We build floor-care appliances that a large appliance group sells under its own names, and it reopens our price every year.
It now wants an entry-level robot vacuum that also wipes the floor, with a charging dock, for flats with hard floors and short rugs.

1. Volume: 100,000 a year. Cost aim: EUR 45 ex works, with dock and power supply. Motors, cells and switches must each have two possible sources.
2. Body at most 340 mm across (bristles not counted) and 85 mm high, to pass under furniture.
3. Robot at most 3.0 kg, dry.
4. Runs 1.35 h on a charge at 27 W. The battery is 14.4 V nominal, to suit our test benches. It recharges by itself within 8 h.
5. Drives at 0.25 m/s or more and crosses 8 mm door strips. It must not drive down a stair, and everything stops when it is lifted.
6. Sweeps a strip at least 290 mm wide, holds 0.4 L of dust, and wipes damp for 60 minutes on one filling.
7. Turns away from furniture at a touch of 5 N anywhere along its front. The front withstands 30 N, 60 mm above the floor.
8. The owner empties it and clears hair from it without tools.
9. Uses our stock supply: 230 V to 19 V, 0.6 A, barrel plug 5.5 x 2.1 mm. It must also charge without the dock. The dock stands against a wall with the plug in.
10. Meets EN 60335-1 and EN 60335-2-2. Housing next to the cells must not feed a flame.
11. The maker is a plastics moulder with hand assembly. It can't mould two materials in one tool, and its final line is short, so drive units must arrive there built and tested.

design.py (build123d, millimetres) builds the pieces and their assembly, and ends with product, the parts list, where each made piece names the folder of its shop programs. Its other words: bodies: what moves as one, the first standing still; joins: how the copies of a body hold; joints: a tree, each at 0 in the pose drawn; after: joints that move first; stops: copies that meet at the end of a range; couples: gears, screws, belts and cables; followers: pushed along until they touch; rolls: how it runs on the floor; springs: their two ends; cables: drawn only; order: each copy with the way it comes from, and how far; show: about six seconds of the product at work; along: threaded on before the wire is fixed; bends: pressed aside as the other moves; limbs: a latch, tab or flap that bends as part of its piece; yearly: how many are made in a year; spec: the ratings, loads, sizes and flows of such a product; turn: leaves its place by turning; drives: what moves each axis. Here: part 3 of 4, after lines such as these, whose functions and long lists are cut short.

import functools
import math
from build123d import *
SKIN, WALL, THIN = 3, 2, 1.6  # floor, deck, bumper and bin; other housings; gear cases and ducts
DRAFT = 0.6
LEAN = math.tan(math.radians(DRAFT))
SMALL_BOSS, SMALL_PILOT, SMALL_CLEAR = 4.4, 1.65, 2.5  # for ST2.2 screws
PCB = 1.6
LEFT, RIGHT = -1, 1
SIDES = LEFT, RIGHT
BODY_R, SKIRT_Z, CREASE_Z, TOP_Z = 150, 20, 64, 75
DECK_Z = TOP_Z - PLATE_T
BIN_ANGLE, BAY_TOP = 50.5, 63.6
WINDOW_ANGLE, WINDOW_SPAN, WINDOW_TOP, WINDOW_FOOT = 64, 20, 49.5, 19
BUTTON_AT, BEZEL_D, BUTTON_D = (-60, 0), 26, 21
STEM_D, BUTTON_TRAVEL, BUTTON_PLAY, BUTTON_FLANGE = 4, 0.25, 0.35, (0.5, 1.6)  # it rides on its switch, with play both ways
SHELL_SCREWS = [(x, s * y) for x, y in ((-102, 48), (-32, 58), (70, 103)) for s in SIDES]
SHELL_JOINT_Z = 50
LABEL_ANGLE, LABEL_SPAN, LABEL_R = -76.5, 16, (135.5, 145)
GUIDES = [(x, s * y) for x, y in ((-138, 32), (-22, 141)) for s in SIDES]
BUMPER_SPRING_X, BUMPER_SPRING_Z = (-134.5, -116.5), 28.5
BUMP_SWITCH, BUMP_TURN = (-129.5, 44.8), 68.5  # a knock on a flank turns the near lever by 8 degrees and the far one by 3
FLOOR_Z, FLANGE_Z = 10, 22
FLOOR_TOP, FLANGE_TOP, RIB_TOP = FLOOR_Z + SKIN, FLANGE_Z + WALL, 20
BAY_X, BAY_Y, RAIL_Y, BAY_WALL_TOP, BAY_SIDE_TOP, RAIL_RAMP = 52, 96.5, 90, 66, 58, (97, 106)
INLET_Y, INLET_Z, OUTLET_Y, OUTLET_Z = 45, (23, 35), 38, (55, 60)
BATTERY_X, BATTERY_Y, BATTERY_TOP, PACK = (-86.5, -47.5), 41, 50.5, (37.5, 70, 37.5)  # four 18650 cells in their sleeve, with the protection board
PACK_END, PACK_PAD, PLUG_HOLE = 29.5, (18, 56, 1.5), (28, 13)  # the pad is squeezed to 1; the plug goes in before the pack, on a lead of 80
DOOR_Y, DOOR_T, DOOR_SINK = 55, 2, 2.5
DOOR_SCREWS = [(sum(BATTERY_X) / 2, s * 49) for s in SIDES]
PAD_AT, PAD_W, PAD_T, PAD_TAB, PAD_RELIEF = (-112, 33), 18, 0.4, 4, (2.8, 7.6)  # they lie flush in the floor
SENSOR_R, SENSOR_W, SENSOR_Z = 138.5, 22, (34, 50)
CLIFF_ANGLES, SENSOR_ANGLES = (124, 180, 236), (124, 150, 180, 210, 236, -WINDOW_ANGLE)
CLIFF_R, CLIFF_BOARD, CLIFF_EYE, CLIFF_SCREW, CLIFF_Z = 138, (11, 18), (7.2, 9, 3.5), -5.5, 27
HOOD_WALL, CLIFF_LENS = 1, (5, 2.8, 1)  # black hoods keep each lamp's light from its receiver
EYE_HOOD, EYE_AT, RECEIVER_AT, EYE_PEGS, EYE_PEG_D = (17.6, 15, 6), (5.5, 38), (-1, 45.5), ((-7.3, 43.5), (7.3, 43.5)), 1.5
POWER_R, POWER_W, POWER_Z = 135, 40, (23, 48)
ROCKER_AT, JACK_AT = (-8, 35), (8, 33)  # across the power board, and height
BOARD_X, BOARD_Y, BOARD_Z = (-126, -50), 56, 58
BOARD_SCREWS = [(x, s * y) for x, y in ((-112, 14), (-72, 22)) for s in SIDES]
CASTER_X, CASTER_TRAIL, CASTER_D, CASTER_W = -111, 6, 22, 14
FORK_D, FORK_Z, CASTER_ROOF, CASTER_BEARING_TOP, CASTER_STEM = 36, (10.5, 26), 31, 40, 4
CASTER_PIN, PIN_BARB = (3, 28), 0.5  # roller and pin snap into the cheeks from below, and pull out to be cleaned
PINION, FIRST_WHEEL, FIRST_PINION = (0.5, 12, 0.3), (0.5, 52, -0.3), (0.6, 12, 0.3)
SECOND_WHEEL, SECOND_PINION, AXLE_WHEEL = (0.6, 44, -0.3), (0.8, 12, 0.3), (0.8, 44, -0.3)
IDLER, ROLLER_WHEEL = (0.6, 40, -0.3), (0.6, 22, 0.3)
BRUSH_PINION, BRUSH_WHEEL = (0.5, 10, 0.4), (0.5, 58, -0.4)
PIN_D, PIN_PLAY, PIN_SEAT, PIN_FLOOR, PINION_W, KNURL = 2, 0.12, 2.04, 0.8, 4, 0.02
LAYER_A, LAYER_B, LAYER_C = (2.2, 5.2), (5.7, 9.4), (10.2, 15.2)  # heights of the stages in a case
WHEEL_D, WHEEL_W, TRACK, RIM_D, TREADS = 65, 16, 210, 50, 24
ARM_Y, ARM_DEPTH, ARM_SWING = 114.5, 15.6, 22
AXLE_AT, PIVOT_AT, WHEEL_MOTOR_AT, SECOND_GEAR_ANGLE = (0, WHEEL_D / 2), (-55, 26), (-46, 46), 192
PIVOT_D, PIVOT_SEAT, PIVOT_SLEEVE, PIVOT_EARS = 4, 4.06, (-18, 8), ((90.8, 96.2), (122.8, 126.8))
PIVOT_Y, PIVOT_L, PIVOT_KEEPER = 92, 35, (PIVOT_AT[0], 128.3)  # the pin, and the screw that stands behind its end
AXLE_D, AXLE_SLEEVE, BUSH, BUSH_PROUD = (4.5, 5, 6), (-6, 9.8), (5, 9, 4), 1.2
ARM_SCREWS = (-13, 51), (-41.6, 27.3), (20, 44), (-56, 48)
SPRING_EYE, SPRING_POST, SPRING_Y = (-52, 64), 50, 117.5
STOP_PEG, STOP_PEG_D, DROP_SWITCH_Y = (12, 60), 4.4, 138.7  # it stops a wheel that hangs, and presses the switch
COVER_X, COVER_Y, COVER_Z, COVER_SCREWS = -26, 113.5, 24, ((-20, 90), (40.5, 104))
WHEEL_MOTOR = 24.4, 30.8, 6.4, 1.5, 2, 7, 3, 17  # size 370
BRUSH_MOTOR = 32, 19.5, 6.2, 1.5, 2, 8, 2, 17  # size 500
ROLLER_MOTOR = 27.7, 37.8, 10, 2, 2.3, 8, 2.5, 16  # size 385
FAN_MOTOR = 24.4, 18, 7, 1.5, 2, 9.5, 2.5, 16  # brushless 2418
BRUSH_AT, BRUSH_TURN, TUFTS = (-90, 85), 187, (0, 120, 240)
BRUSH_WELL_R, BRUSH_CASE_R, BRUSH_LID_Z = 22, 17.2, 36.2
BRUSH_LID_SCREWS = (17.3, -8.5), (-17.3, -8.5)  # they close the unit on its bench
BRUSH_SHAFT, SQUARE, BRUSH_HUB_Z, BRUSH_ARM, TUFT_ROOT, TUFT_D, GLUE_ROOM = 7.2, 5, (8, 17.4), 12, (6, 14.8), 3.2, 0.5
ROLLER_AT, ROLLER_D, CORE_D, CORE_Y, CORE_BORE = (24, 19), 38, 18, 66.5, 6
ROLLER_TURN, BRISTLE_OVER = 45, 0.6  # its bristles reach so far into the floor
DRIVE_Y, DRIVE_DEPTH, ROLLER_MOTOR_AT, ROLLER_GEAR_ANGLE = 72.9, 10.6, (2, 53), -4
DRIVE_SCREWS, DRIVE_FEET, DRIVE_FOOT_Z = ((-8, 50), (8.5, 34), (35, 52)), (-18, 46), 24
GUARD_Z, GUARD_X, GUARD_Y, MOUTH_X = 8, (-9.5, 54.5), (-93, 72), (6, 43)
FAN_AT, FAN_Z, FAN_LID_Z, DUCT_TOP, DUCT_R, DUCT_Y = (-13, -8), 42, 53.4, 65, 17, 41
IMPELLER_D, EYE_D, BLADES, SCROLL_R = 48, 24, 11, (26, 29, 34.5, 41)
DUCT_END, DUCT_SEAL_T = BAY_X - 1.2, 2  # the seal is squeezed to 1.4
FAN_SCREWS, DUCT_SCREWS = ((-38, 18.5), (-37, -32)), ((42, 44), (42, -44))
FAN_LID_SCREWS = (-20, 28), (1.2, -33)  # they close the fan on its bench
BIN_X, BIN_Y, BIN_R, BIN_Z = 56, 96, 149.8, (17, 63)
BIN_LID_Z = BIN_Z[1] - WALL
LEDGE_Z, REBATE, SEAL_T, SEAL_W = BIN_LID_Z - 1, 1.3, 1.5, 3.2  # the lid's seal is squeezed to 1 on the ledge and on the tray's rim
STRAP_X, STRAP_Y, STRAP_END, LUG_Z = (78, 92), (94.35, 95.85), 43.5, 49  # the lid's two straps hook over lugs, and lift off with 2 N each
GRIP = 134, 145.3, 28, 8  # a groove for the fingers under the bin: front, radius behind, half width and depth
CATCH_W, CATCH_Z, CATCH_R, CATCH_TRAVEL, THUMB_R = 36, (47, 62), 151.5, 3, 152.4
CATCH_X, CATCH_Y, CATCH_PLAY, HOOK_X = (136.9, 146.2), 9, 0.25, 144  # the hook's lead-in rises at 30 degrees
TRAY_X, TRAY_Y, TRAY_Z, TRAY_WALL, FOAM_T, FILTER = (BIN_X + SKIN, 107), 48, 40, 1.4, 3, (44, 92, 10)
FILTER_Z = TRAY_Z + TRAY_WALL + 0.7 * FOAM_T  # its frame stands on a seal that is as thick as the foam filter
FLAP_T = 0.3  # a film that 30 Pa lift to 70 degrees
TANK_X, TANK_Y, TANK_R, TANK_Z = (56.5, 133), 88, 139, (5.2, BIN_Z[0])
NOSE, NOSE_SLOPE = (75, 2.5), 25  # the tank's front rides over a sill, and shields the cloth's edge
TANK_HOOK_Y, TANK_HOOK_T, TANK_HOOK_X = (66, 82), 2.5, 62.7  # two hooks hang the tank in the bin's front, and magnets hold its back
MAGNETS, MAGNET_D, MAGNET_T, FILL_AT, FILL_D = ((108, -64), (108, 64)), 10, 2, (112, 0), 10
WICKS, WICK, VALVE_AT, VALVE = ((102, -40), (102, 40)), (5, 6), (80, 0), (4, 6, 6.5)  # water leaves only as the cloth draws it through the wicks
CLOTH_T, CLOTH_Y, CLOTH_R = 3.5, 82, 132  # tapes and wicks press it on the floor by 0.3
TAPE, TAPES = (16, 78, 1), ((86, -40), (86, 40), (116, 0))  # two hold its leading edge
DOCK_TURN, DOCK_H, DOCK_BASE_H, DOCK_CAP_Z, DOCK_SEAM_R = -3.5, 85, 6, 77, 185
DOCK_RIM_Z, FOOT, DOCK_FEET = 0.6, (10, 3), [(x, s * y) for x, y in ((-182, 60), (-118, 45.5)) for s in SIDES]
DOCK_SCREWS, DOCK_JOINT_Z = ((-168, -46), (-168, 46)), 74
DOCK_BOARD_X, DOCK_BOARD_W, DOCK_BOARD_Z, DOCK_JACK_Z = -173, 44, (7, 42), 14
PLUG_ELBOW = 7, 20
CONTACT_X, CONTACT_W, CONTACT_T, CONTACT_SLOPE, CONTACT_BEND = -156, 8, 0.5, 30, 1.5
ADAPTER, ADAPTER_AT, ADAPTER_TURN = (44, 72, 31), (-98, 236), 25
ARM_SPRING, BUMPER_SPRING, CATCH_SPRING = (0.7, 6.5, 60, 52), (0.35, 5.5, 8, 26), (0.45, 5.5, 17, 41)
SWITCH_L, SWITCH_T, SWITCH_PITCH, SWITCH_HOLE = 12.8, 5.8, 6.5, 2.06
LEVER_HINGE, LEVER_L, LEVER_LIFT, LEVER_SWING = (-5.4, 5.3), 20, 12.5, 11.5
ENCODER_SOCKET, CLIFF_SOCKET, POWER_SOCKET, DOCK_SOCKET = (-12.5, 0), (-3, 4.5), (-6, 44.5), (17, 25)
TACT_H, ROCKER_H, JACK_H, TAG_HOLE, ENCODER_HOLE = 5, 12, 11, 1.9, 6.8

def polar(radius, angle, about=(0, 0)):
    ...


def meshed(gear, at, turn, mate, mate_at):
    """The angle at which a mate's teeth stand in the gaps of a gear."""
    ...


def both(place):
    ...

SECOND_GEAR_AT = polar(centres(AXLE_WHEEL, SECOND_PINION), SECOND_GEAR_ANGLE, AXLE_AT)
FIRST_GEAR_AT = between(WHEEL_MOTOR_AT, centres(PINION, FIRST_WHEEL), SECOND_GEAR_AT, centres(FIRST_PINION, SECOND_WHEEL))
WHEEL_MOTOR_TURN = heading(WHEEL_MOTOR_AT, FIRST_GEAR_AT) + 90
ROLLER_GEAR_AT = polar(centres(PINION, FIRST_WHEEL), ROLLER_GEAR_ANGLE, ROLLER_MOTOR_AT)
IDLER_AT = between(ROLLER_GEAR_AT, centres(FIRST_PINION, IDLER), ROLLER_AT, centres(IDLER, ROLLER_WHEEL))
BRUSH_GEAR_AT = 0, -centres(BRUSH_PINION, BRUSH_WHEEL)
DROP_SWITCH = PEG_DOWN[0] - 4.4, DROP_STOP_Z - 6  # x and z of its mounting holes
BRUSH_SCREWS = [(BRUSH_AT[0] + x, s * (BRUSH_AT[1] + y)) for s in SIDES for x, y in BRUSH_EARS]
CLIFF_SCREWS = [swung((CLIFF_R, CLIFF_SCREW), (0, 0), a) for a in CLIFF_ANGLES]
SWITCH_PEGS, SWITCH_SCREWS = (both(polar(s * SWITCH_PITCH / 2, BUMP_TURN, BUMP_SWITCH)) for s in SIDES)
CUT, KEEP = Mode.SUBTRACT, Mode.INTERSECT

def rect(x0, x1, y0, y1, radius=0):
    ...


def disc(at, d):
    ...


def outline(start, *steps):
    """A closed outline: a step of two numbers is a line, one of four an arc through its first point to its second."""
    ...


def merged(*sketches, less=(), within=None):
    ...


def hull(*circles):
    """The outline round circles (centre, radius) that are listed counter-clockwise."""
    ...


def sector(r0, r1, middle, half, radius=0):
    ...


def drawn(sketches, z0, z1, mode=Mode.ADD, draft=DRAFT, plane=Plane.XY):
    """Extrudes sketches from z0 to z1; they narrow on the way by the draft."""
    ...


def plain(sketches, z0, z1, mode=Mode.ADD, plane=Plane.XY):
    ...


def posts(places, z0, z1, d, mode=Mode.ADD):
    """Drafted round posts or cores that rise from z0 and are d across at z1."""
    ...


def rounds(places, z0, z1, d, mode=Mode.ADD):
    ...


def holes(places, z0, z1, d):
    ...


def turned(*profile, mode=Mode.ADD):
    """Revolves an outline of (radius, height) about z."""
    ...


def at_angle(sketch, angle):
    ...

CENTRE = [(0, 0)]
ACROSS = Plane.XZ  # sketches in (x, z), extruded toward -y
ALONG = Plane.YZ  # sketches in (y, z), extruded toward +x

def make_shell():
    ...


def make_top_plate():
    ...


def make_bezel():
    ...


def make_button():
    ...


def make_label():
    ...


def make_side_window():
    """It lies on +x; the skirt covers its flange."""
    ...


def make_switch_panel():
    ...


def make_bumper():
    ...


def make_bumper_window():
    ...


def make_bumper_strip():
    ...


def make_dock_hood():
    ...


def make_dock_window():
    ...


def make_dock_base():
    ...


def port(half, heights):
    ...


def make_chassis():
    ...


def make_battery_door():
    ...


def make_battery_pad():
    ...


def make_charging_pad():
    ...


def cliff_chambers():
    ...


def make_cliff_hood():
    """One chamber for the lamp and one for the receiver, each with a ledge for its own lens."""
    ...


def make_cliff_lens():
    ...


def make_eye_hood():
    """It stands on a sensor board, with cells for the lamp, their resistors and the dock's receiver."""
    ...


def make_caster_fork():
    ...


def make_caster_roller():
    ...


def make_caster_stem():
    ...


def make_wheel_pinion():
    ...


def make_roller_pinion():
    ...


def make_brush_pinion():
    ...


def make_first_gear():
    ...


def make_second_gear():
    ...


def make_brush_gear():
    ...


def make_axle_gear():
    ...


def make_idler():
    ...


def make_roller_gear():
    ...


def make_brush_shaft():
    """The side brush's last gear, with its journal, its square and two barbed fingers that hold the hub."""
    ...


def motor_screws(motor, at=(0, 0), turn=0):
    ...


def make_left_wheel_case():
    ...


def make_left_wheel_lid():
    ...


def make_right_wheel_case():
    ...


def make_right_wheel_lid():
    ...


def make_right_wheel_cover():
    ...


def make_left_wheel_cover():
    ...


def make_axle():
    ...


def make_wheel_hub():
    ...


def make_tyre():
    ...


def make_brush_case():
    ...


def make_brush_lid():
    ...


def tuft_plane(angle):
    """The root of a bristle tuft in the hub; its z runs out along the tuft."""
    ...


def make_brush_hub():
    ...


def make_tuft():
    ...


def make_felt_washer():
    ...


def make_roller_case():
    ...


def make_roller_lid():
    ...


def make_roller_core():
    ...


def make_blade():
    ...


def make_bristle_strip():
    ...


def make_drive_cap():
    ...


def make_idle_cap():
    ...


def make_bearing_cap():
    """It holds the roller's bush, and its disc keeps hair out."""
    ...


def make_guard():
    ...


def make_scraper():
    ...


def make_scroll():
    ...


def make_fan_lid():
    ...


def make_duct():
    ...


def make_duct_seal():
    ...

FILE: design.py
def impeller_blank():
    r, height = IMPELLER_D / 2, FAN_LID_Z - FAN_Z - 4.5
    blade = outline(polar(11, 0), (*polar(17.5, 22), *polar(r - 0.2, 35)), polar(r - 0.2, 38.5), (*polar(17.5, 27), *polar(11, 7)))
    with BuildPart() as impeller:
        turned((0, 0), (r, 0), (r, 1.2), (4, 1.2), (2.6, 2.5), (2.4, height - 1), (0, height - 1))
        drawn([at_angle(blade, 360 * k / BLADES) for k in range(BLADES)], 1, height)
    return impeller.part


def make_impeller():
    with BuildPart() as impeller:
        add(impeller_blank())
        holes(CENTRE, 0, FAN_LID_Z - FAN_Z, FAN_MOTOR[4])
    return impeller.part


# ---- Bin
def bin_plan(inset):
    return merged(disc((0, 0), 2 * (BIN_R - inset)), within=rect(BIN_X + inset, 200, inset - BIN_Y, BIN_Y - inset))


def bin_skin():
    with BuildPart() as skin:
        drawn(bin_plan(0), BIN_Z[1], BIN_Z[0])
        chamfer(skin.edges().group_by(Axis.Z)[0].filter_by(GeomType.CIRCLE), SKIRT_Z - BIN_Z[0])
    return skin.part


def catch_pocket(grow):
    return rect(CATCH_X[0] - CATCH_PLAY - grow, BIN_R, -CATCH_Y - CATCH_PLAY - grow, CATCH_Y + CATCH_PLAY + grow)


def grip_plan(grow):
    front, r, half, _ = GRIP
    return merged(disc((0, 0), 2 * (r + grow)), within=rect(front - grow, 200, -half - grow, half + grow, 3 + grow))


def strap_seats():
    """In each side a recess for the lid's strap, round a lug, and under it a scoop for a fingertip."""
    (x0, x1), y = STRAP_X, STRAP_Y[0] - 0.1
    with BuildPart() as seats:
        for s in SIDES:
            plain(rect(x0 - 1, x1 + 1, LUG_Z - 1.5, BIN_Z[1] + 1), s * y, s * (BIN_Y + 1), plane=ACROSS)
            drawn(rect(x0 - 1.5, x1 + 1.5, s * (y - 2.7), s * (BIN_Y + 2)), BIN_Z[0] - 1, LUG_Z - 1.5)
            lug = (y, LUG_Z), (y + 0.9, LUG_Z), (y + 0.9, LUG_Z + 1), (y, LUG_Z + 4)
            plain(outline(*[(s * u, v) for u, v in lug[::s]]), x0 + 4, x1 - 4, CUT, ALONG)
    return seats.part


def hook_seats():
    """Notches and pockets in the bin's front for the tank's hooks."""
    (y0, y1), floor = TANK_HOOK_Y, BIN_Z[0] + SKIN
    with BuildPart() as seats:
        for low, depth in ((BIN_Z[0] - 1, TANK_X[0] + TANK_HOOK_T), (floor, TANK_HOOK_X + 0.5)):
            drawn([rect(s * (y0 - 0.5), s * (y1 + 0.5), low, floor + TANK_HOOK_T + 0.5) for s in SIDES], BIN_X - 1, depth, plane=ALONG)
    return seats.part


def spout_plan(grow, front):
    return rect(front, TRAY_X[0] + 3, -OUTLET_Y - grow, OUTLET_Y + grow)


def make_bin():
    (low, high), floor, groove = BIN_Z, BIN_Z[0] + SKIN, BIN_Z[0] + GRIP[3]
    with BuildPart() as room:
        drawn(bin_plan(SKIN), high, floor)
        chamfer(room.edges().group_by(Axis.Z)[0].filter_by(GeomType.CIRCLE), 1.6)
    with BuildPart() as cradle:  # seats and corners for the filter tray, with a lead-in
        back, side = TRAY_X[1], TRAY_Y + 2.4
        for s in SIDES:
            drawn([rect(BIN_X, TRAY_X[0] + 7, s * (INLET_Y + 1.5), s * side), rect(back - 6, back - 4, s * (TRAY_Y - 5), s * side)], low, TRAY_Z)
            corner = merged(rect(back - 8, back + 2.4, s * (TRAY_Y - 7), s * side), less=[rect(0, back, 0, s * TRAY_Y)])
            drawn([rect(BIN_X, TRAY_X[0] + 7, s * TRAY_Y, s * side), corner], low, TRAY_Z + 12)
        drawn(rect(0, back + 1.2, -TRAY_Y - 1.2, TRAY_Y + 1.2), TRAY_Z + 12, TRAY_Z + 9, CUT, 20)
    with BuildPart() as inside:  # the catch's pocket, and the walls behind groove, scoops and hooks
        drawn(catch_pocket(3.7), low, BIN_LID_Z)
        drawn(catch_pocket(0), BIN_LID_Z, groove + SKIN, CUT)
        drawn(grip_plan(SKIN), low, groove + SKIN)
        posts([(sum(CATCH_X) / 2, 0)], low, groove + 17, 3.4)
        for s in SIDES:
            drawn(rect(STRAP_X[0] - 3.4, STRAP_X[1] + 3.4, s * (STRAP_Y[0] - 4.8), s * BIN_Y), low, LUG_Z + 0.5)
            drawn(rect(BIN_X, TANK_HOOK_X + 2.5, s * (TANK_HOOK_Y[0] - 2.5), s * (TANK_HOOK_Y[1] + 2.5)), low, floor + TANK_HOOK_T + 2.5)
        add(cradle.part)
        add(room.part, mode=KEEP)
    with BuildPart() as piece:
        add(bin_skin())
        drawn([sector(BIN_R - 2.4, BIN_R, s * (BIN_ANGLE - 6.3), 6) for s in SIDES], high, SKIRT_Z)  # wings
        add(room.part, mode=CUT)
        add(inside.part)
        drawn(merged(bin_plan(REBATE), less=[catch_pocket(1.5)]), high, LEDGE_Z, CUT)
        drawn(rect(CATCH_X[1], BODY_R + 2, -6.4, 6.4), high, CATCH_Z[1] - 3 - CATCH_TRAVEL, CUT)
        plain(port(INLET_Y, INLET_Z), BIN_X - 1, BIN_X + SKIN + 1, CUT, ALONG)
        drawn(spout_plan(TRAY_WALL + 0.25, BIN_X - 1), high, OUTLET_Z[0] - TRAY_WALL - 0.1, CUT)
        drawn(grip_plan(0), low, groove, CUT)
        add([strap_seats(), hook_seats()], mode=CUT)
        holes(MAGNETS, low, low + MAGNET_T, MAGNET_D + 0.1)
    return piece.part


def lid_plan(inset):
    return merged(bin_plan(REBATE + 0.3 + inset), less=[catch_pocket(1.8 + inset)])


def round_tray(grow):
    return rect(0, TRAY_X[1] + grow, -TRAY_Y - grow, TRAY_Y + grow)


def strap_window():
    return rect(STRAP_X[0] + 3, STRAP_X[1] - 3, LUG_Z - 0.05, BIN_LID_Z)


def make_bin_lid():
    (near, far), side = STRAP_Y, FILTER[1] / 2 - 0.6
    rim = merged(lid_plan(SEAL_W + 0.3), less=[merged(lid_plan(SEAL_W + 1.9), less=[round_tray(2.9)]), round_tray(1.3)])
    with BuildPart() as lid:
        plain(merged(lid_plan(0), spout_plan(TRAY_WALL, BIN_X + 0.1), rect(*STRAP_X, -far, far)), BIN_LID_Z, BIN_Z[1])
        drawn(rim, BIN_LID_Z, BIN_LID_Z - 8)  # it keeps the lid flat on its seal
        drawn([rect(TRAY_X[0] + 8, TRAY_X[1] - 8, s * (side - 1.4), s * side) for s in SIDES], BIN_LID_Z, FILTER_Z + FILTER[2])  # they press the filter down
        drawn([rect(*STRAP_X, s * near, s * far) for s in SIDES], BIN_LID_Z, STRAP_END)
        for s in SIDES:
            plain(strap_window(), s * near, s * BIN_Y, CUT, ACROSS)
        plain([rect(112, 126, y - 0.8, y + 0.8) for y in (-30, -26, -22, 22, 26, 30)], BIN_Z[1] - 0.5, BIN_Z[1], CUT)  # grips
    return lid.part


def make_lid_seal():
    """One band round the dirt room and one round the filter"""
    inner = lid_plan(SEAL_W)
    clean = rect(TRAY_X[0] + 2.4, TRAY_X[1] + 0.9 - SEAL_W, SEAL_W - TRAY_Y - 0.9, TRAY_Y + 0.9 - SEAL_W, 1)
    with BuildPart() as seal:
        plain(merged(lid_plan(0.2), spout_plan(TRAY_WALL, BIN_X + 0.1), less=[merged(inner, less=[round_tray(0.9)]), clean]), 0, SEAL_T)
    return seal.part


def make_catch():
    (x0, x1), (low, high), roof = CATCH_X, CATCH_Z, BIN_LID_Z
    with BuildPart() as catch:
        drawn(sector(BIN_R + 0.1, CATCH_R, 0, math.degrees(CATCH_W / 2 / BODY_R), 0.5), high, low)
        for z in (high - 3, high - 7, high - 11):  # ribs for the thumb
            plain(merged(sector(CATCH_R - 0.8, THUMB_R, 0, 10), within=rect(0, 200, 4 - CATCH_W / 2, CATCH_W / 2 - 4)), z, z + 1.5)
        plain(rect(x1 - 1, BODY_R + 1, -6, 6), high - 3, roof)
        drawn(rect(x0, x1, -CATCH_Y, CATCH_Y, 1), roof, low - 2)
        drawn(rect(x0 + 1.5, x1 - 1.5, 1.5 - CATCH_Y, CATCH_Y - 1.5), low - 2, roof - 1.8, CUT)
        hook = outline((x0 + 1, roof), (HOOK_X, roof), (HOOK_X - 0.1, BAY_TOP + 2.4), (HOOK_X - 0.8, BAY_TOP + 2.4), (x0 + 1.1, BIN_Z[1]))
        with BuildPart() as tongue:
            plain(hook, -7, 7, plane=ACROSS)
            drawn(rect(x0, x1, -5, 5), roof, TOP_Z, KEEP)
        add(tongue.part)
        posts([(sum(CATCH_X) / 2, 0)], roof - WALL, roof + 1.5, 3, CUT)  # it cores the hook out, within the spring's seat
    return catch.part


def make_catch_cover():
    with BuildPart() as cover:
        plain(merged(catch_pocket(1.4), within=bin_plan(SKIN + 0.1), less=[rect(CATCH_X[0] + 0.7, HOOK_X + 0.3, -5.3, 5.3)]), BIN_LID_Z, BIN_Z[1])
    return cover.part


def tray_plan(inset):
    return rect(TRAY_X[0] + 0.1 + inset, TRAY_X[1] - inset, inset - TRAY_Y, TRAY_Y - inset, max(2.5 - inset, 0.9))


def tray_skin():
    with BuildPart() as skin:
        drawn(tray_plan(0), LEDGE_Z, TRAY_Z)
        drawn(spout_plan(TRAY_WALL, BIN_X + 0.1), LEDGE_Z, OUTLET_Z[0] - TRAY_WALL)
    return skin.part


def make_filter_tray():
    """Its spout goes through the bin's wall and meets the gasket, so that no dust gets round the filter"""
    with BuildPart() as tray:
        add(tray_skin())
        drawn(tray_plan(TRAY_WALL), LEDGE_Z, TRAY_Z + TRAY_WALL, CUT)
        drawn(spout_plan(0, BIN_X - 1), LEDGE_Z, OUTLET_Z[0], CUT)
        with BuildSketch(Plane.XY.offset(TRAY_Z)):
            with Locations((sum(TRAY_X) / 2, 0)):
                with GridLocations(14, 14.5, 3, 6):
                    RectangleRounded(12, 12.5, 1)
        extrude(amount=TRAY_WALL, mode=CUT)
    return tray.part


def make_filter_seal():
    """Closed cells under the pleated filter's frame, so that all the air goes through the pleats"""
    with BuildPart() as seal:
        plain(merged(tray_plan(1.6), less=[tray_plan(1.6 + SEAL_W)]), 0, FOAM_T)
    return seal.part


def make_foam_filter():
    with BuildPart() as foam:
        plain(tray_plan(1.6 + SEAL_W), 0, FOAM_T)
    return foam.part


def make_pleated_filter():
    (wide, long, t), frame, pleats = FILTER, 1.6, 12
    x, y = wide / 2 - frame + 0.2, long / 2 - frame + 0.2
    zigzag = [(x * (k / pleats - 1), 0.5 + (t - 1.8) * (k % 2)) for k in range(2 * pleats + 1)]
    with BuildPart() as pack:
        plain(merged(rect(-wide / 2, wide / 2, -long / 2, long / 2, 1), less=[rect(frame - wide / 2, wide / 2 - frame, frame - long / 2, long / 2 - frame)]), 0, t)
        plain(outline(*zigzag, *[(u, z + 1) for u, z in zigzag[::-1]]), -y, y, plane=ACROSS)
    return pack.part


def make_flap():
    with BuildPart() as flap:
        plain(rect(-INLET_Y - 1, INLET_Y + 1, INLET_Z[0] - 1.5, TRAY_Z - 0.5, 1), 0, FLAP_T)
    return flap.part


def gasket_plan():
    return merged(rect(-INLET_Y - 5, INLET_Y + 5, INLET_Z[0] - 4, BIN_Z[1], 3), less=[port(INLET_Y, INLET_Z), port(INLET_Y, (INLET_Z[1] + 4, OUTLET_Z[0] - 4)), port(OUTLET_Y, OUTLET_Z)])


def make_gasket():
    with BuildPart() as gasket:
        plain(gasket_plan(), 0, 3)
    return gasket.part


# ---- Mop tank
def tank_plan(inset):
    with BuildSketch() as plan:
        add(merged(disc((0, 0), 2 * (TANK_R - inset)), within=rect(TANK_X[0] + inset, TANK_X[1] - inset, inset - TANK_Y, TANK_Y - inset)))
        fillet(plan.vertices(), 6 - inset)
    return plan.sketch


def tank_body(inset):
    """A ramp in front, and chamfers round the sides and the back."""
    (x, z), low, high, slant = NOSE, TANK_Z[0] + inset, TANK_Z[1] - WALL, math.radians(NOSE_SLOPE)
    head, toe = ((x - (level - z - inset / math.cos(slant)) / math.tan(slant), level) for level in (high, low))
    foot = [toe] if inset else [NOSE, (x + 1, z), (x + 1.1, low)]
    r, y = (at - TANK_Z[0] - inset * math.sqrt(2) for at in (CLOTH_R + 1, CLOTH_Y + 1))
    with BuildPart() as body:
        drawn(tank_plan(inset), high, z)
        plain(outline(head, *foot, (BODY_R, low), (BODY_R, high)), -BAY_Y, BAY_Y, KEEP, ACROSS)
        turned((0, 0), (r, 0), (r + high, high), (0, high), mode=KEEP)
        plain(outline((-y, 0), (y, 0), (y + high, high), (-y - high, high)), 0, BODY_R, KEEP, ALONG)
    return body.part


def make_tank():
    low, high = TANK_Z[0], TANK_Z[1] - WALL
    with BuildPart() as tank:
        add(tank_body(0))
        add(tank_body(WALL), mode=CUT)
        drawn([rect(NOSE[0] + 3, 116, y - 0.6, y + 0.6) for y in (-24, 24)], low + 1, high)  # baffles
        rounds(WICKS, low - 1, low + WALL + 0.5, WICK[0] + 3.5)
        holes(WICKS, low - 1, low + WALL + 0.5, WICK[0] - 0.3)
    return tank.part


def make_tank_lid():
    (x, _), (y0, y1), low, high = TANK_X, TANK_HOOK_Y, TANK_Z[1] - WALL, TANK_Z[1]
    seat, (stem, _, flange) = BIN_Z[0] + SKIN + 0.15, VALVE
    with BuildPart() as lid:
        plain(tank_plan(0), low, high)
        plain(merged(tank_plan(WALL + 0.1), less=[tank_plan(WALL + 1.2)]), low - 1.2, low)
        drawn([rect(x, x + TANK_HOOK_T, s * y0, s * y1) for s in SIDES], high, seat)
        plain([rect(x + 0.1, TANK_HOOK_X, s * (y0 + 0.1), s * (y1 - 0.1)) for s in SIDES], seat, seat + TANK_HOOK_T)
        rounds(MAGNETS, low - 1.2, high, MAGNET_D + 3)
        holes(MAGNETS, high - MAGNET_T, high, MAGNET_D + 0.1)
        rounds([FILL_AT], low - WALL, high, FILL_D + 9)
        holes([FILL_AT], low, high, FILL_D + 6)
        holes([FILL_AT], low - WALL, high, FILL_D)
        rounds([VALVE_AT], low - 1.5, high, flange + 3.5)
        holes([VALVE_AT], low + 0.5, high, flange + 0.5)
        holes([VALVE_AT], low - 1.5, high, stem - 0.3)
        plain(rect(x, VALVE_AT[0], -1, 1), high - 0.5, high, CUT)  # air's way to the valve, under the bin
    return lid.part


def make_tank_plug():
    r = FILL_D / 2
    with BuildPart() as plug:
        turned((0, 1.4), (r + 2, 1.4), (r + 2, 0), (r + 0.35, 0), (r + 0.3, -3), (r - 0.5, -4), (r - 1.8, -4), (r - 2, -0.2), (0, -0.2))
    return plug.part


def make_mop_cloth():
    with BuildSketch() as plan:
        add(merged(disc((0, 0), 2 * CLOTH_R), within=rect(NOSE[0] + 1.5, 200, -CLOTH_Y, CLOTH_Y)))
        fillet(plan.vertices(), 3)
    with BuildPart() as cloth:
        plain(plan.sketch, 0, CLOTH_T)
    return cloth.part


def make_tape():
    wide, long, t = TAPE
    with BuildPart() as tape:
        plain(rect(-wide / 2, wide / 2, -long / 2, long / 2), 0, t)
    return tape.part


def make_wick():
    with BuildPart() as wick:
        rounds(CENTRE, 0, WICK[1], WICK[0])
    return wick.part


def make_air_valve():
    stem, long, flange = VALVE
    with BuildPart() as valve:
        rounds(CENTRE, -long, 0, stem)
        plain(outline((-stem / 2, 0), (-stem / 2, -long / 2), (-0.4, -long), (0.4, -long), (stem / 2, -long / 2), (stem / 2, 0)), -stem, stem, KEEP, ACROSS)
        rounds(CENTRE, 0, 0.8, flange)
        holes(CENTRE, -long / 2, 0.8, stem - 1.6)
    return valve.part


# ---- Dock contact
def contact_path():
    """The middle of the leaf in (x, z): its foot under the base, and the hump that meets a pad."""
    x, low, high = PAD_AT[0], DOCK_BASE_H - WALL - CONTACT_T / 2, FLOOR_Z - CONTACT_T / 2 + 0.2
    run = (high - low) / math.tan(math.radians(CONTACT_SLOPE))
    return [(CONTACT_X - 5, low), (x - 2.5 - run, low), (x - 2.5, high), (x + 2.5, high), (x + 2.5 + run, low)]


def make_dock_contact():
    with BuildSketch() as section:
        with BuildLine() as path:
            FilletPolyline(*contact_path(), radius=CONTACT_BEND + CONTACT_T / 2)
        trace(path.line, line_width=CONTACT_T)
    with BuildPart() as contact:
        plain(section.sketch, -CONTACT_W / 2, CONTACT_W / 2, plane=ACROSS)
        holes([(CONTACT_X, 0)], 0, DOCK_BASE_H, SMALL_CLEAR)
    return contact.part


# ---- Circuit boards
def board(plan, mounts=(), d=SMALL_CLEAR):
    with BuildPart() as bare:
        plain(plan, 0, PCB)
        if mounts:
            holes(mounts, 0, PCB, d)
    return bare.part


def main_board_plan():
    return merged(rect(*BOARD_X, -BOARD_Y, BOARD_Y, 4), less=[hull((at, 4.5), ((at[0], 2 * at[1]), 4.5)) for at in SHELL_SCREWS[:2]])


def sensor_board_plan():
    return rect(-SENSOR_W / 2, SENSOR_W / 2, *SENSOR_Z)


def cliff_board_plan():
    return rect(-CLIFF_BOARD[0] / 2, CLIFF_BOARD[0] / 2, -CLIFF_BOARD[1] / 2, CLIFF_BOARD[1] / 2, 1)


def encoder_board_plan():
    return merged(disc((0, 0), WHEEL_MOTOR[0] + 1.6), rect(ENCODER_SOCKET[0] - 4, 0, -8, 8, 1.5))


def power_board_plan():
    return rect(-POWER_W / 2, POWER_W / 2, *POWER_Z)


def dock_board_plan():
    return rect(-DOCK_BOARD_W / 2, DOCK_BOARD_W / 2, *DOCK_BOARD_Z)


def motor_tags(motor):
    return [(0, s * motor[0] * 0.35) for s in SIDES]


def jack_tags(at):
    return [(at[0] + x, at[1]) for x in (-2.5, 2.5)]


def rocker_tags():
    return [(ROCKER_AT[0], ROCKER_AT[1] + y) for y in (0, 5)]


def make_main_board():
    return board(main_board_plan(), BOARD_SCREWS)


def make_sensor_board():
    return board(sensor_board_plan(), EYE_PEGS, EYE_PEG_D + 0.1)


def make_cliff_board():
    return board(cliff_board_plan(), [(0, CLIFF_SCREW)])


def make_encoder_board():
    with BuildPart() as bare:
        add(board(encoder_board_plan(), CENTRE, ENCODER_HOLE))
        holes(motor_tags(WHEEL_MOTOR), 0, PCB, TAG_HOLE)
    return bare.part


def make_power_board():
    return board(power_board_plan(), rocker_tags() + jack_tags(JACK_AT), TAG_HOLE)


def make_dock_board():
    return board(dock_board_plan(), jack_tags((0, DOCK_JACK_Z)), TAG_HOLE)


# ---- Bought parts
def tags(places, z0, z1):
    plain([rect(x - 0.8, x + 0.8, y - 0.2, y + 0.2) for x, y in places], z0, z1)


def make_motor(motor, tail=False):
    d, length, boss, boss_h, shaft, _, thread, _ = motor
    with BuildPart() as can:
        rounds(CENTRE, 3 - length, 0, d)
        fillet(can.edges().group_by(Axis.Z)[-1], 0.9)
        rounds(CENTRE, -length, 3 - length, d - 1)
        rounds(CENTRE, -length - 1.5, boss_h, boss)
        tags(motor_tags(motor), -length, -length - 3)
        holes(CENTRE, -length - 2 if tail else -4, boss_h, shaft + 0.04)
        holes(motor_screws(motor), -4, 0, thread)
    return can.part


def make_motor_shaft(motor, tail=False):
    """Its end is knurled for the pinion or the impeller."""
    with BuildPart() as shaft:
        rounds(CENTRE, -motor[1] - 7 if tail else -3.9, motor[3], motor[4])
        rounds(CENTRE, motor[3], motor[5], motor[4] + KNURL)
        chamfer(shaft.edges().filter_by(GeomType.CIRCLE).sort_by(Axis.Z)[-1], 0.2)
    return shaft.part


def make_ring(bore, d, length):
    with BuildPart() as ring:
        rounds(CENTRE, 0, length, d)
        holes(CENTRE, 0, length, bore)
    return ring.part


def make_magnet():
    with BuildPart() as magnet:
        rounds(CENTRE, 0, MAGNET_T, MAGNET_D)
    return magnet.part


def make_foot():
    with BuildPart() as foot:
        Cone(0.42 * FOOT[0], FOOT[0] / 2, FOOT[1], align=(Align.CENTER, Align.CENTER, Align.MAX))
    return foot.part


def make_pin(d, length):
    with BuildPart() as pin:
        rounds(CENTRE, 0, length, d)
        chamfer(pin.edges().filter_by(GeomType.CIRCLE), d / 10)
    return pin.part


def make_screw(d, length, head, height, pointed=True):
    tip = [(0.1 * d, -length), (d / 2, 0.8 * d - length)] if pointed else [(d / 2 - 0.3, -length), (d / 2, 0.3 - length)]
    with BuildPart() as screw:
        turned((0, -length), *tip, (d / 2, 0), (head / 2, 0), (head / 2, 0.5 * height), (0.32 * head, height), (0, height))
        plain(merged(rect(-0.5 * d, 0.5 * d, -0.12 * d, 0.12 * d), rect(-0.12 * d, 0.12 * d, -0.5 * d, 0.5 * d)), 0.4 * height, height, CUT)
    return screw.part


def make_clip():
    with BuildPart() as clip:
        plain(merged(disc((0, 0), 7), less=[disc((0, 0), 3.2), outline((0, -1.35), (4, -1.9), (4, 1.9), (0, 1.35))]), 0, 0.6)
    return clip.part


def make_spring(spring, length):
    return make_ring(spring[1] - 2 * spring[0], spring[1], length)


def make_pack():
    with BuildPart() as pack:
        plain(rect(-PACK[0] / 2, PACK[0] / 2, 0, PACK[2], 9), -PACK[1] / 2, PACK[1] / 2, plane=ACROSS)
    return pack.part


def make_switch_case():
    with BuildPart() as case:
        plain(rect(-SWITCH_L / 2, SWITCH_L / 2, -1.5, 5), 0, SWITCH_T)
        holes([(s * SWITCH_PITCH / 2, 0) for s in SIDES], 0, SWITCH_T, SWITCH_HOLE)
        with Locations((-1.5, 3.6, SWITCH_T / 2)):
            Box(2.5, 2.8, 1.7, mode=CUT)  # the plunger's guide
        with Locations((*LEVER_HINGE, SWITCH_T / 2)):
            Cylinder(0.65, 3.4, mode=CUT)
        with Locations(*[(x, -3.25, SWITCH_T / 2) for x in (-5.08, 0, 5.08)]):
            Box(0.5, 3.5, 1.2)
    return case.part


def make_switch_lever():
    with BuildPart() as lever:
        with Locations(Location((*LEVER_HINGE, SWITCH_T / 2), (0, 0, LEVER_LIFT))):
            Cylinder(0.6, 3.2)
            with Locations((LEVER_L / 2, 0, 0)):
                Box(LEVER_L, 0.3, 3.2)
        with Locations(Location((-1.5, 5.05, SWITCH_T / 2), (90, 0, 0))):
            Cylinder(0.8, 2.1)
    return lever.part


def make_tact_body():
    with BuildPart() as body:
        plain(rect(-3, 3, -3, 3), 0, 3.5)
        plain([rect(-4.5, 4.5, y - 0.35, y + 0.35) for y in (-2.25, 2.25)], 0, 0.3)
        holes(CENTRE, 2.7 - BUTTON_TRAVEL, 3.5, 3.7)
    return body.part


def make_tact_button():
    with BuildPart() as button:
        rounds(CENTRE, 2.7, TACT_H, 3.5)
    return button.part


def make_rocker_housing():
    with BuildPart() as housing:
        plain(rect(-4.1, 4.1, -6.6, 6.6), 0, ROCKER_H - 1.5)
        plain(rect(-5.25, 5.25, -7.5, 7.5, 1), ROCKER_H - 1.5, ROCKER_H)
        plain(rect(-3.4, 3.4, -5.6, 5.6), ROCKER_H - 5.5, ROCKER_H, CUT)
        plain(disc((0, ROCKER_H - 0.75), 1.3), -3.85, 3.85, CUT, ALONG)
        tags([(0, 0), (0, 5)], 0, -3)
    return housing.part


def make_rocker():
    with BuildPart() as rocker:
        plain(merged(disc((0, 0), 10.9), within=outline((0, 1), (-5.5, 2.1), (-5.5, -2), (5.5, -2), (5.5, 2.1))), -3.25, 3.25, plane=ALONG)
        plain(disc((0, 0), 1.2), -3.8, 3.8, plane=ALONG)
    return rocker.part


def make_jack():
    """Upright socket for a 5.5 x 2.1 barrel plug; its contact spring grips the barrel."""
    with BuildPart() as jack:
        plain(rect(-5, 5, -5, 5, 0.8), 0, JACK_H)
        holes(CENTRE, JACK_H - 9.5, JACK_H, 5.47)
        rounds(CENTRE, 0, JACK_H - 1.5, 2)
        tags(jack_tags((0, 0)), 0, -3)
    return jack.part


def make_dc_plug():
    elbow, long = PLUG_ELBOW
    with BuildPart() as plug:
        turned((1.05, -9.5), (2.75, -9.5), (2.75, 0), (4.6, 0), (4.6, elbow + 3.6), (3.6, elbow + 4.6), (0, elbow + 4.6), (0, -1), (1.05, -1))
        with Locations(Location((-long / 2, 0, elbow), (0, -90, 0))):
            Cone(4, 2.6, long)
    return plug.part


def make_adapter():
    """Its pins are those of CEE 7/16."""
    wide, long, deep = ADAPTER
    with BuildPart() as adapter:
        plain(rect(-long / 2, long / 2, -wide / 2, wide / 2, 6), 0, deep)
        fillet(adapter.edges().group_by(Axis.Z)[0], 3)
        plain(outline((8, -17.6), (14.8, -12.6), (14.8, 12.6), (8, 17.6), (1.2, 12.6), (1.2, -12.6)), deep, deep + 17)
        rounds([(8, -9.3), (8, 9.3)], deep, deep + 36, 4)
        with Locations(Location((-long / 2 - 5, 0, deep / 2), (0, -90, 0))):
            Cone(3.8, 2.8, 10)
    return adapter.part


# ---- Where the pieces sit
def in_case(side, y, at, z=0, turn=0):
    """A place in an upright gear case whose inner face lies at y; z points outward."""
    return Location((0, side * y, 0), (-90 * side, 0, 0)) * Location((at[0], -side * at[1], z), (0, 0, -side * turn))


def in_arm(side, at=(0, 0), z=0, turn=0):
    return in_case(side, ARM_Y, at, z, turn)


def in_drive(at=(0, 0), z=0, turn=0):
    return in_case(RIGHT, DRIVE_Y, at, z, turn)


def on_roller(y=0, turn=0):
    return in_case(RIGHT, y, ROLLER_AT, 0, ROLLER_TURN + turn)


def in_brush(side, at=(0, 0), z=0, turn=0):
    return Location((BRUSH_AT[0], side * BRUSH_AT[1], 0), (0, 0, 90 - 90 * side)) * Location((*at, z), (0, 0, turn))

def upright(angle, r, at=(0, 0), z=0):
    """On a board that stands at radius r and faces outward."""
    return Rot(0, 0, angle) * Plane.YZ.offset(r).location * Pos(*at, z)


def leaning(x, z, way=-1):
    """On a drafted wall of the bin or its bay that passes through (x, z), and leans that way along x."""
    return Pos(x - way * z * LEAN, 0, 0) * Rot(0, way * DRAFT, 0) * Plane.YZ.location


def bump_switch(side):
    return Location((BUMP_SWITCH[0], side * BUMP_SWITCH[1], FLANGE_TOP + SWITCH_T / 2), (0, 0, BUMP_TURN * side)) * Rot(90 - 90 * side, 0, 0) * Pos(0, 0, -SWITCH_T / 2)


def drop_switch(side):
    return Location((DROP_SWITCH[0], side * DROP_SWITCH_Y + SWITCH_T / 2, DROP_SWITCH[1]), (90, 0, 0))


FLIP, TO_REAR, DOCK = Rot(180, 0, 0), Rot(0, 90, 0), Rot(0, 0, DOCK_TURN)
SECOND_TURN = meshed(AXLE_WHEEL, AXLE_AT, 0, SECOND_PINION, SECOND_GEAR_AT)
FIRST_TURN = meshed(SECOND_WHEEL, SECOND_GEAR_AT, SECOND_TURN, FIRST_PINION, FIRST_GEAR_AT)
PINION_TURN = meshed(FIRST_WHEEL, FIRST_GEAR_AT, FIRST_TURN, PINION, WHEEL_MOTOR_AT)
IDLER_TURN = meshed(ROLLER_WHEEL, ROLLER_AT, ROLLER_TURN, IDLER, IDLER_AT)
ROLLER_GEAR_TURN = meshed(IDLER, IDLER_AT, IDLER_TURN, FIRST_PINION, ROLLER_GEAR_AT)
ROLLER_PINION_TURN = meshed(FIRST_WHEEL, ROLLER_GEAR_AT, ROLLER_GEAR_TURN, PINION, ROLLER_MOTOR_AT)
HUB_TURN = {LEFT: BRUSH_TURN - 180, RIGHT: -BRUSH_TURN}
BRUSH_GEAR_TURN = {s: meshed(BRUSH_WHEEL, (0, 0), HUB_TURN[s], BRUSH_PINION, BRUSH_GEAR_AT) for s in SIDES}
BRUSH_PINION_TURN = {s: meshed(BRUSH_WHEEL, BRUSH_GEAR_AT, BRUSH_GEAR_TURN[s], BRUSH_PINION, (0, 0)) for s in SIDES}
BRUSH_TOP, WHEEL_FACE = BRUSH_LID_Z + THIN, TRACK / 2 - WHEEL_W / 2 - ARM_Y
CASTER_AXLE = CASTER_X + CASTER_TRAIL, 0, CASTER_D / 2
ARM_SPRING_X = SPRING_EYE[0] + 4.1, SPRING_POST - 3.3
CATCH_SPRING_Z = BIN_Z[0] + GRIP[3] + SKIN, BIN_LID_Z - 1.8
DOCK_BOARD_R = -DOCK_BOARD_X
ADAPTER_PLACE = Location((*ADAPTER_AT, ADAPTER[0] / 2), (0, 0, ADAPTER_TURN)) * Rot(-90, 0, 0)

if __name__ == "__main__":
    first_gear, second_gear, axle_gear, wheel_pinion, axle = make_first_gear(), make_second_gear(), make_axle_gear(), make_wheel_pinion(), make_axle()
    wheel_hub, tyre, encoder_board, sensor_board, cliff_board = make_wheel_hub(), make_tyre(), make_encoder_board(), make_sensor_board(), make_cliff_board()
    brush_case, brush_lid, brush_gear, brush_shaft, brush_pinion = make_brush_case(), make_brush_lid(), make_brush_gear(), make_brush_shaft(), make_brush_pinion()
    brush_hub, tuft, felt_washer, blade, bristle_strip = make_brush_hub(), make_tuft(), make_felt_washer(), make_blade(), make_bristle_strip()
    cliff_lens, charging_pad, dock_contact, magnet, tape = make_cliff_lens(), make_charging_pad(), make_dock_contact(), make_magnet(), make_tape()
    label, cliff_hood, eye_hood, wick = make_label(), make_cliff_hood(), make_eye_hood(), make_wick()
    switch_case, switch_lever, jack = make_switch_case(), make_switch_lever(), make_jack()
    wheel_motor, wheel_motor_shaft = make_motor(WHEEL_MOTOR, True), make_motor_shaft(WHEEL_MOTOR, True)
    brush_motor, brush_motor_shaft = make_motor(BRUSH_MOTOR), make_motor_shaft(BRUSH_MOTOR)
    bush, encoder_magnet = make_ring(*BUSH), make_ring(WHEEL_MOTOR[4] + 0.03, 13, 2.5)
    arm_spring, bumper_spring = make_spring(ARM_SPRING, ARM_SPRING_X[1] - ARM_SPRING_X[0]), make_spring(BUMPER_SPRING, BUMPER_SPRING_X[1] - BUMPER_SPRING_X[0])
    long_pin, short_pin, pivot_pin = make_pin(PIN_D, 16), make_pin(PIN_D, 12), make_pin(PIVOT_D, PIVOT_L)
    screw, long_screw = make_screw(2.9, 9.5, 5.5, 2.4), make_screw(2.9, 22, 5.5, 2.4)
    small_screw, short_screw = make_screw(2.2, 9.5, 4.2, 1.8), make_screw(2.2, 6.5, 4.2, 1.8)
    m3_screw, m25_screw, m2_screw = make_screw(3, 4, 5.6, 2.4, False), make_screw(2.5, 4, 5, 2.1, False), make_screw(2, 4, 4, 1.6, False)

    assembly = Compound(children=[
        Location() * make_chassis(),  # Chassis-1
        Location() * make_shell(),  # Shell-1
        Pos(0, 0, DECK_Z) * make_top_plate(),  # Top plate-1
        Pos(*BUTTON_AT, DECK_Z) * make_bezel(),  # Bezel-1
        Pos(*BUTTON_AT, DECK_Z) * make_button(),  # Button-1
        *[Rot(0, 0, turn) * label for turn in (0, -2 * LABEL_ANGLE)],  # Label
        Rot(0, 0, -WINDOW_ANGLE) * make_side_window(),  # Side window-1
        Rot(0, 0, WINDOW_ANGLE) * make_switch_panel(),  # Switch panel-1
        *[Pos(*at, SHELL_JOINT_Z - WALL) * FLIP * screw for at in SHELL_SCREWS],  # Shell screw

        Location() * make_bumper(),  # Bumper-1
        Location() * make_bumper_window(),  # Bumper window-1
        Location() * make_bumper_strip(),  # Bumper strip-1
        *[Pos(*at, SKIRT_Z) * FLIP * small_screw for at in GUIDES],  # Strip screw
        *[Pos(BUMPER_SPRING_X[0], y, BUMPER_SPRING_Z) * TO_REAR * bumper_spring for _, y in GUIDES[:2]],  # Bumper spring
        *[place(s) * switch_case for place in (bump_switch, drop_switch) for s in SIDES],  # Microswitch
        *[place(s) * switch_lever for place in (bump_switch, drop_switch) for s in SIDES],  # Microswitch lever
        *[Pos(*at, FLANGE_TOP + SWITCH_T) * make_screw(2, 12, 3.8, 1.6) for at in SWITCH_SCREWS],  # Switch screw

        in_arm(LEFT) * make_left_wheel_case(),  # Left wheel case-1
        in_arm(RIGHT) * make_right_wheel_case(),  # Right wheel case-1
        in_arm(LEFT) * make_left_wheel_lid(),  # Left wheel lid-1
        in_arm(RIGHT) * make_right_wheel_lid(),  # Right wheel lid-1
        *[in_arm(s, at, ARM_DEPTH + THIN) * small_screw for s in SIDES for at in ARM_SCREWS],  # Wheel lid screw
        *[in_arm(s, WHEEL_MOTOR_AT, 0, WHEEL_MOTOR_TURN) * wheel_motor for s in SIDES],  # Wheel motor
        *[in_arm(s, WHEEL_MOTOR_AT) * wheel_motor_shaft for s in SIDES],  # Wheel motor shaft
        *[in_arm(s, at, THIN) * m3_screw for s in SIDES for at in motor_screws(WHEEL_MOTOR, WHEEL_MOTOR_AT, WHEEL_MOTOR_TURN)],  # Wheel motor screw
        *[in_arm(s, WHEEL_MOTOR_AT, -WHEEL_MOTOR[1], WHEEL_MOTOR_TURN) * FLIP * encoder_board for s in SIDES],  # Encoder board
        *[in_arm(s, WHEEL_MOTOR_AT, -WHEEL_MOTOR[1] - 6.5) * encoder_magnet for s in SIDES],  # Encoder magnet
        *[in_arm(s, WHEEL_MOTOR_AT, LAYER_A[0] - 0.2, PINION_TURN) * wheel_pinion for s in SIDES],  # Wheel pinion
        *[in_arm(s, FIRST_GEAR_AT, LAYER_A[0], FIRST_TURN) * first_gear for s in SIDES],  # First gear
        *[in_arm(s, SECOND_GEAR_AT, LAYER_B[0], SECOND_TURN) * second_gear for s in SIDES],  # Second gear
        *[in_arm(s, at, PIN_FLOOR) * long_pin for s in SIDES for at in (FIRST_GEAR_AT, SECOND_GEAR_AT)],  # Wheel gear pin
        *[in_arm(s, AXLE_AT, LAYER_C[0]) * axle_gear for s in SIDES],  # Axle gear
        *[in_arm(s, AXLE_AT) * axle for s in SIDES],  # Axle
        *[in_arm(s, AXLE_AT, z) * bush for s in SIDES for z in (AXLE_SLEEVE[0], AXLE_SLEEVE[1] - BUSH[2])],  # Axle bush
        *[in_arm(s, AXLE_AT, WHEEL_FACE) * wheel_hub for s in SIDES],  # Wheel hub
        *[in_arm(s, AXLE_AT, WHEEL_FACE + WHEEL_W / 2) * tyre for s in SIDES],  # Tyre
        *[in_case(s, PIVOT_Y, PIVOT_AT) * pivot_pin for s in SIDES],  # Pivot pin
        *[Pos(*at, FLANGE_Z - 3) * FLIP * small_screw for at in both(PIVOT_KEEPER)],  # Keeper screw
        *[Pos(ARM_SPRING_X[0], s * SPRING_Y, SPRING_EYE[1]) * TO_REAR * arm_spring for s in SIDES],  # Arm spring
        *[Pos(SPRING_POST, s * SPRING_Y, SPRING_EYE[1] + 1) * screw for s in SIDES],  # Spring screw
        Location() * make_left_wheel_cover(),  # Left wheel cover-1
        Location() * make_right_wheel_cover(),  # Right wheel cover-1
        *[Pos(x, s * y, COVER_Z + WALL) * screw for s in SIDES for x, y in COVER_SCREWS],  # Cover screw

        Pos(CASTER_X, 0, 0) * make_caster_fork(),  # Caster fork-1
        Pos(CASTER_X, 0, 0) * make_caster_stem(),  # Caster stem-1
        Pos(CASTER_X, 0, CASTER_BEARING_TOP + 0.12) * make_clip(),  # Caster clip-1
        Location(CASTER_AXLE, (90, 0, 0)) * make_caster_roller(),  # Caster roller-1
        Location(CASTER_AXLE, (90, 0, 0)) * Pos(0, 0, -CASTER_PIN[1] / 2) * make_pin(*CASTER_PIN),  # Caster pin-1

        *[in_brush(s) * brush_case for s in SIDES],  # Brush case
        *[in_brush(s) * brush_lid for s in SIDES],  # Brush lid
        *[Pos(*at, BRUSH_TOP) * long_screw for at in BRUSH_SCREWS],  # Brush case screw
        *[in_brush(s, at, BRUSH_TOP) * small_screw for s in SIDES for at in BRUSH_LID_SCREWS],  # Brush lid screw
        *[in_brush(s, z=BRUSH_TOP) * FLIP * brush_motor for s in SIDES],  # Brush motor
        *[in_brush(s, z=BRUSH_TOP) * FLIP * brush_motor_shaft for s in SIDES],  # Brush motor shaft
        *[in_brush(s, at, BRUSH_LID_Z) * FLIP * m2_screw for s in SIDES for at in motor_screws(BRUSH_MOTOR)],  # Brush motor screw
        *[in_brush(s, (0, 0), BRUSH_LID_Z - 5.8, BRUSH_PINION_TURN[s]) * brush_pinion for s in SIDES],  # Brush pinion
        *[in_brush(s, BRUSH_GEAR_AT, BRUSH_LID_Z - 2.6, BRUSH_GEAR_TURN[s]) * FLIP * brush_gear for s in SIDES],  # Brush gear
        *[in_brush(s, BRUSH_GEAR_AT, FLANGE_TOP + PIN_FLOOR) * short_pin for s in SIDES],  # Brush gear pin
        *[in_brush(s, turn=HUB_TURN[s]) * brush_shaft for s in SIDES],  # Brush shaft
        *[in_brush(s, z=BRUSH_HUB_Z[1]) * felt_washer for s in SIDES],  # Felt washer
        *[in_brush(s, turn=HUB_TURN[s]) * brush_hub for s in SIDES],  # Brush hub
        *[in_brush(s, turn=HUB_TURN[s]) * tuft_plane(a).location * tuft for s in SIDES for a in TUFTS],  # Bristle tuft

        in_drive() * make_roller_case(),  # Roller case-1
        in_drive() * make_roller_lid(),  # Roller lid-1
        *[in_drive(at, DRIVE_DEPTH + THIN) * small_screw for at in DRIVE_SCREWS],  # Roller lid screw
        *[Pos(x, DRIVE_Y + 6, DRIVE_FOOT_Z + WALL) * screw for x in DRIVE_FEET],  # Roller case screw
        in_drive(ROLLER_MOTOR_AT, 0, ROLLER_GEAR_ANGLE + 90) * make_motor(ROLLER_MOTOR),  # Roller motor-1
        in_drive(ROLLER_MOTOR_AT) * make_motor_shaft(ROLLER_MOTOR),  # Roller motor shaft-1
        *[in_drive(at, THIN) * m25_screw for at in motor_screws(ROLLER_MOTOR, ROLLER_MOTOR_AT, ROLLER_GEAR_ANGLE + 90)],  # Roller motor screw
        in_drive(ROLLER_MOTOR_AT, LAYER_A[0], ROLLER_PINION_TURN) * make_roller_pinion(),  # Roller pinion-1
        in_drive(ROLLER_GEAR_AT, LAYER_A[0], ROLLER_GEAR_TURN) * first_gear,  # First gear-3
        in_drive(IDLER_AT, LAYER_B[0], IDLER_TURN) * make_idler(),  # Idler-1
        *[in_drive(at, PIN_FLOOR) * short_pin for at in (ROLLER_GEAR_AT, IDLER_AT)],  # Roller gear pin
        in_drive(ROLLER_AT, 0, ROLLER_TURN) * make_roller_gear(),  # Roller gear-1
        on_roller() * make_roller_core(),  # Roller core-1
        *[on_roller(0, a) * blade for a in (0, 180)],  # Blade
        *[on_roller(0, a) * bristle_strip for a in (90, 270)],  # Bristle strip
        on_roller(CORE_Y) * make_drive_cap(),  # Drive cap-1
        on_roller(-CORE_Y) * FLIP * make_idle_cap(),  # Idle cap-1
        on_roller(9 - CORE_Y) * FLIP * make_pin(3, 16),  # Roller pin-1
        on_roller(-CORE_Y - WALL - 0.3, -ROLLER_TURN) * FLIP * make_bearing_cap(),  # Bearing cap-1
        on_roller(-CORE_Y - WALL - 0.3) * FLIP * make_ring(3, 6, 4),  # Roller bush-1
        Location() * make_guard(),  # Guard-1
        Plane.YZ.offset(MOUTH_X[1] - 1).location * Pos(0, 0.4, 0) * make_scraper(),  # Scraper-1

        Pos(*FAN_AT) * make_scroll(),  # Scroll-1
        Pos(*FAN_AT) * make_fan_lid(),  # Fan lid-1
        Pos(*FAN_AT) * make_duct(),  # Duct-1
        Pos(*FAN_AT, FAN_Z) * make_motor(FAN_MOTOR),  # Fan motor-1
        Pos(*FAN_AT, FAN_Z) * make_motor_shaft(FAN_MOTOR),  # Fan motor shaft-1
        *[Pos(*at, FAN_Z + THIN) * m25_screw for at in motor_screws(FAN_MOTOR, FAN_AT)],  # Fan motor screw
        Pos(*FAN_AT, FAN_Z + 4) * make_impeller(),  # Impeller-1
        *[Pos(*at, OUTLET_Z[0] + THIN) * long_screw for at in FAN_SCREWS],  # Fan screw
        *[Pos(*at, OUTLET_Z[0]) * small_screw for at in FAN_LID_SCREWS],  # Fan lid screw
        *[Pos(*at, OUTLET_Z[0] + THIN) * screw for at in DUCT_SCREWS],  # Duct screw
        leaning(BAY_X + 2.4, FLOOR_Z + 0.5) * make_gasket(),  # Gasket-1
        leaning(BAY_X - 0.3 - DUCT_SEAL_T, FLOOR_Z + 0.5, 1) * make_duct_seal(),  # Duct seal-1

        Location() * make_bin(),  # Bin-1
        Location() * make_bin_lid(),  # Bin lid-1
        Pos(0, 0, BIN_LID_Z - SEAL_T) * make_lid_seal(),  # Lid seal-1
        Location() * make_catch(),  # Catch-1
        Location() * make_catch_cover(),  # Catch cover-1
        Pos(sum(CATCH_X) / 2, 0, CATCH_SPRING_Z[0]) * make_spring(CATCH_SPRING, CATCH_SPRING_Z[1] - CATCH_SPRING_Z[0]),  # Catch spring-1
        Location() * make_filter_tray(),  # Filter tray-1
        Pos(0, 0, TRAY_Z + TRAY_WALL) * make_filter_seal(),  # Filter seal-1
        Pos(0, 0, TRAY_Z + TRAY_WALL) * make_foam_filter(),  # Foam filter-1
        Pos(sum(TRAY_X) / 2, 0, FILTER_Z) * make_pleated_filter(),  # Pleated filter-1
        leaning(BIN_X + SKIN, BIN_Z[1]) * make_flap(),  # Flap-1
        Location() * make_tank(),  # Tank-1
        Location() * make_tank_lid(),  # Tank lid-1
        Pos(*FILL_AT, TANK_Z[1] - WALL) * make_tank_plug(),  # Tank plug-1
        *[Pos(*at, BIN_Z[0] + z) * magnet for z in (0, -MAGNET_T) for at in MAGNETS],  # Magnet
        *[Pos(*at, TANK_Z[0] - 2 * TAPE[2]) * wick for at in WICKS],  # Wick
        Pos(*VALVE_AT, TANK_Z[1] - WALL + 0.5) * make_air_valve(),  # Air valve-1
        *[Pos(*at, TANK_Z[0] - TAPE[2]) * tape for at in TAPES],  # Hook tape
        *[Pos(*at, TANK_Z[0] - 2 * TAPE[2]) * tape for at in TAPES],  # Loop tape
        Location() * make_mop_cloth(),  # Mop cloth-1

        Pos(sum(BATTERY_X) / 2, PACK_END - PACK[1] / 2, BATTERY_TOP - PACK[2]) * make_pack(),  # Battery-1
        Pos(0, 0, FLOOR_Z) * make_battery_door(),  # Battery door-1
        Pos(sum(BATTERY_X) / 2, PACK_END - PACK[1] / 2, FLOOR_Z + DOOR_T) * make_battery_pad(),  # Battery pad-1
        *[Pos(*at, FLOOR_Z + DOOR_SINK) * FLIP * screw for at in DOOR_SCREWS],  # Door screw
        *[Pos(*at, FLOOR_Z) * charging_pad for at in both(PAD_AT)],  # Charging pad
        Pos(0, 0, BOARD_Z) * make_main_board(),  # Main board-1
        *[Pos(*at, BOARD_Z + PCB) * short_screw for at in BOARD_SCREWS],  # Board screw
        Pos(*BUTTON_AT, BOARD_Z + PCB) * make_tact_body(),  # Tact switch-1
        Pos(*BUTTON_AT, BOARD_Z + PCB) * make_tact_button(),  # Tact plunger-1
        *[upright(a, SENSOR_R - PCB) * sensor_board for a in SENSOR_ANGLES],  # Sensor board
        *[upright(a, SENSOR_R) * eye_hood for a in SENSOR_ANGLES],  # Eye hood
        *[Rot(0, 0, a) * Pos(CLIFF_R, 0, 0) * cliff_hood for a in CLIFF_ANGLES],  # Cliff hood
        *[Rot(0, 0, a) * Pos(CLIFF_R, y, FLANGE_Z + HOOD_WALL) * cliff_lens for a in CLIFF_ANGLES for y in cliff_chambers()],  # Cliff lens
        *[Rot(0, 0, a) * Pos(CLIFF_R, 0, CLIFF_Z) * cliff_board for a in CLIFF_ANGLES],  # Cliff board
        *[Pos(*at, CLIFF_Z + PCB) * short_screw for at in CLIFF_SCREWS],  # Cliff screw
        upright(WINDOW_ANGLE, POWER_R - PCB) * make_power_board(),  # Power board-1
        upright(WINDOW_ANGLE, POWER_R, ROCKER_AT) * make_rocker_housing(),  # Rocker switch-1
        upright(WINDOW_ANGLE, POWER_R, ROCKER_AT, ROCKER_H - 0.75) * Rot(-11, 0, 0) * make_rocker(),  # Rocker-1
        upright(WINDOW_ANGLE, POWER_R, JACK_AT) * jack,  # DC socket-1

        DOCK * make_dock_base(),  # Dock base-1
        DOCK * make_dock_hood(),  # Dock hood-1
        DOCK * make_dock_window(),  # Dock window-1
        *[DOCK * Pos(*at, DOCK_JOINT_Z - WALL) * FLIP * screw for at in DOCK_SCREWS],  # Dock screw
        *[DOCK * Pos(0, s * PAD_AT[1], 0) * dock_contact for s in SIDES],  # Dock contact
        *[DOCK * Pos(CONTACT_X, s * PAD_AT[1], DOCK_BASE_H - WALL - CONTACT_T) * FLIP * short_screw for s in SIDES],  # Contact screw
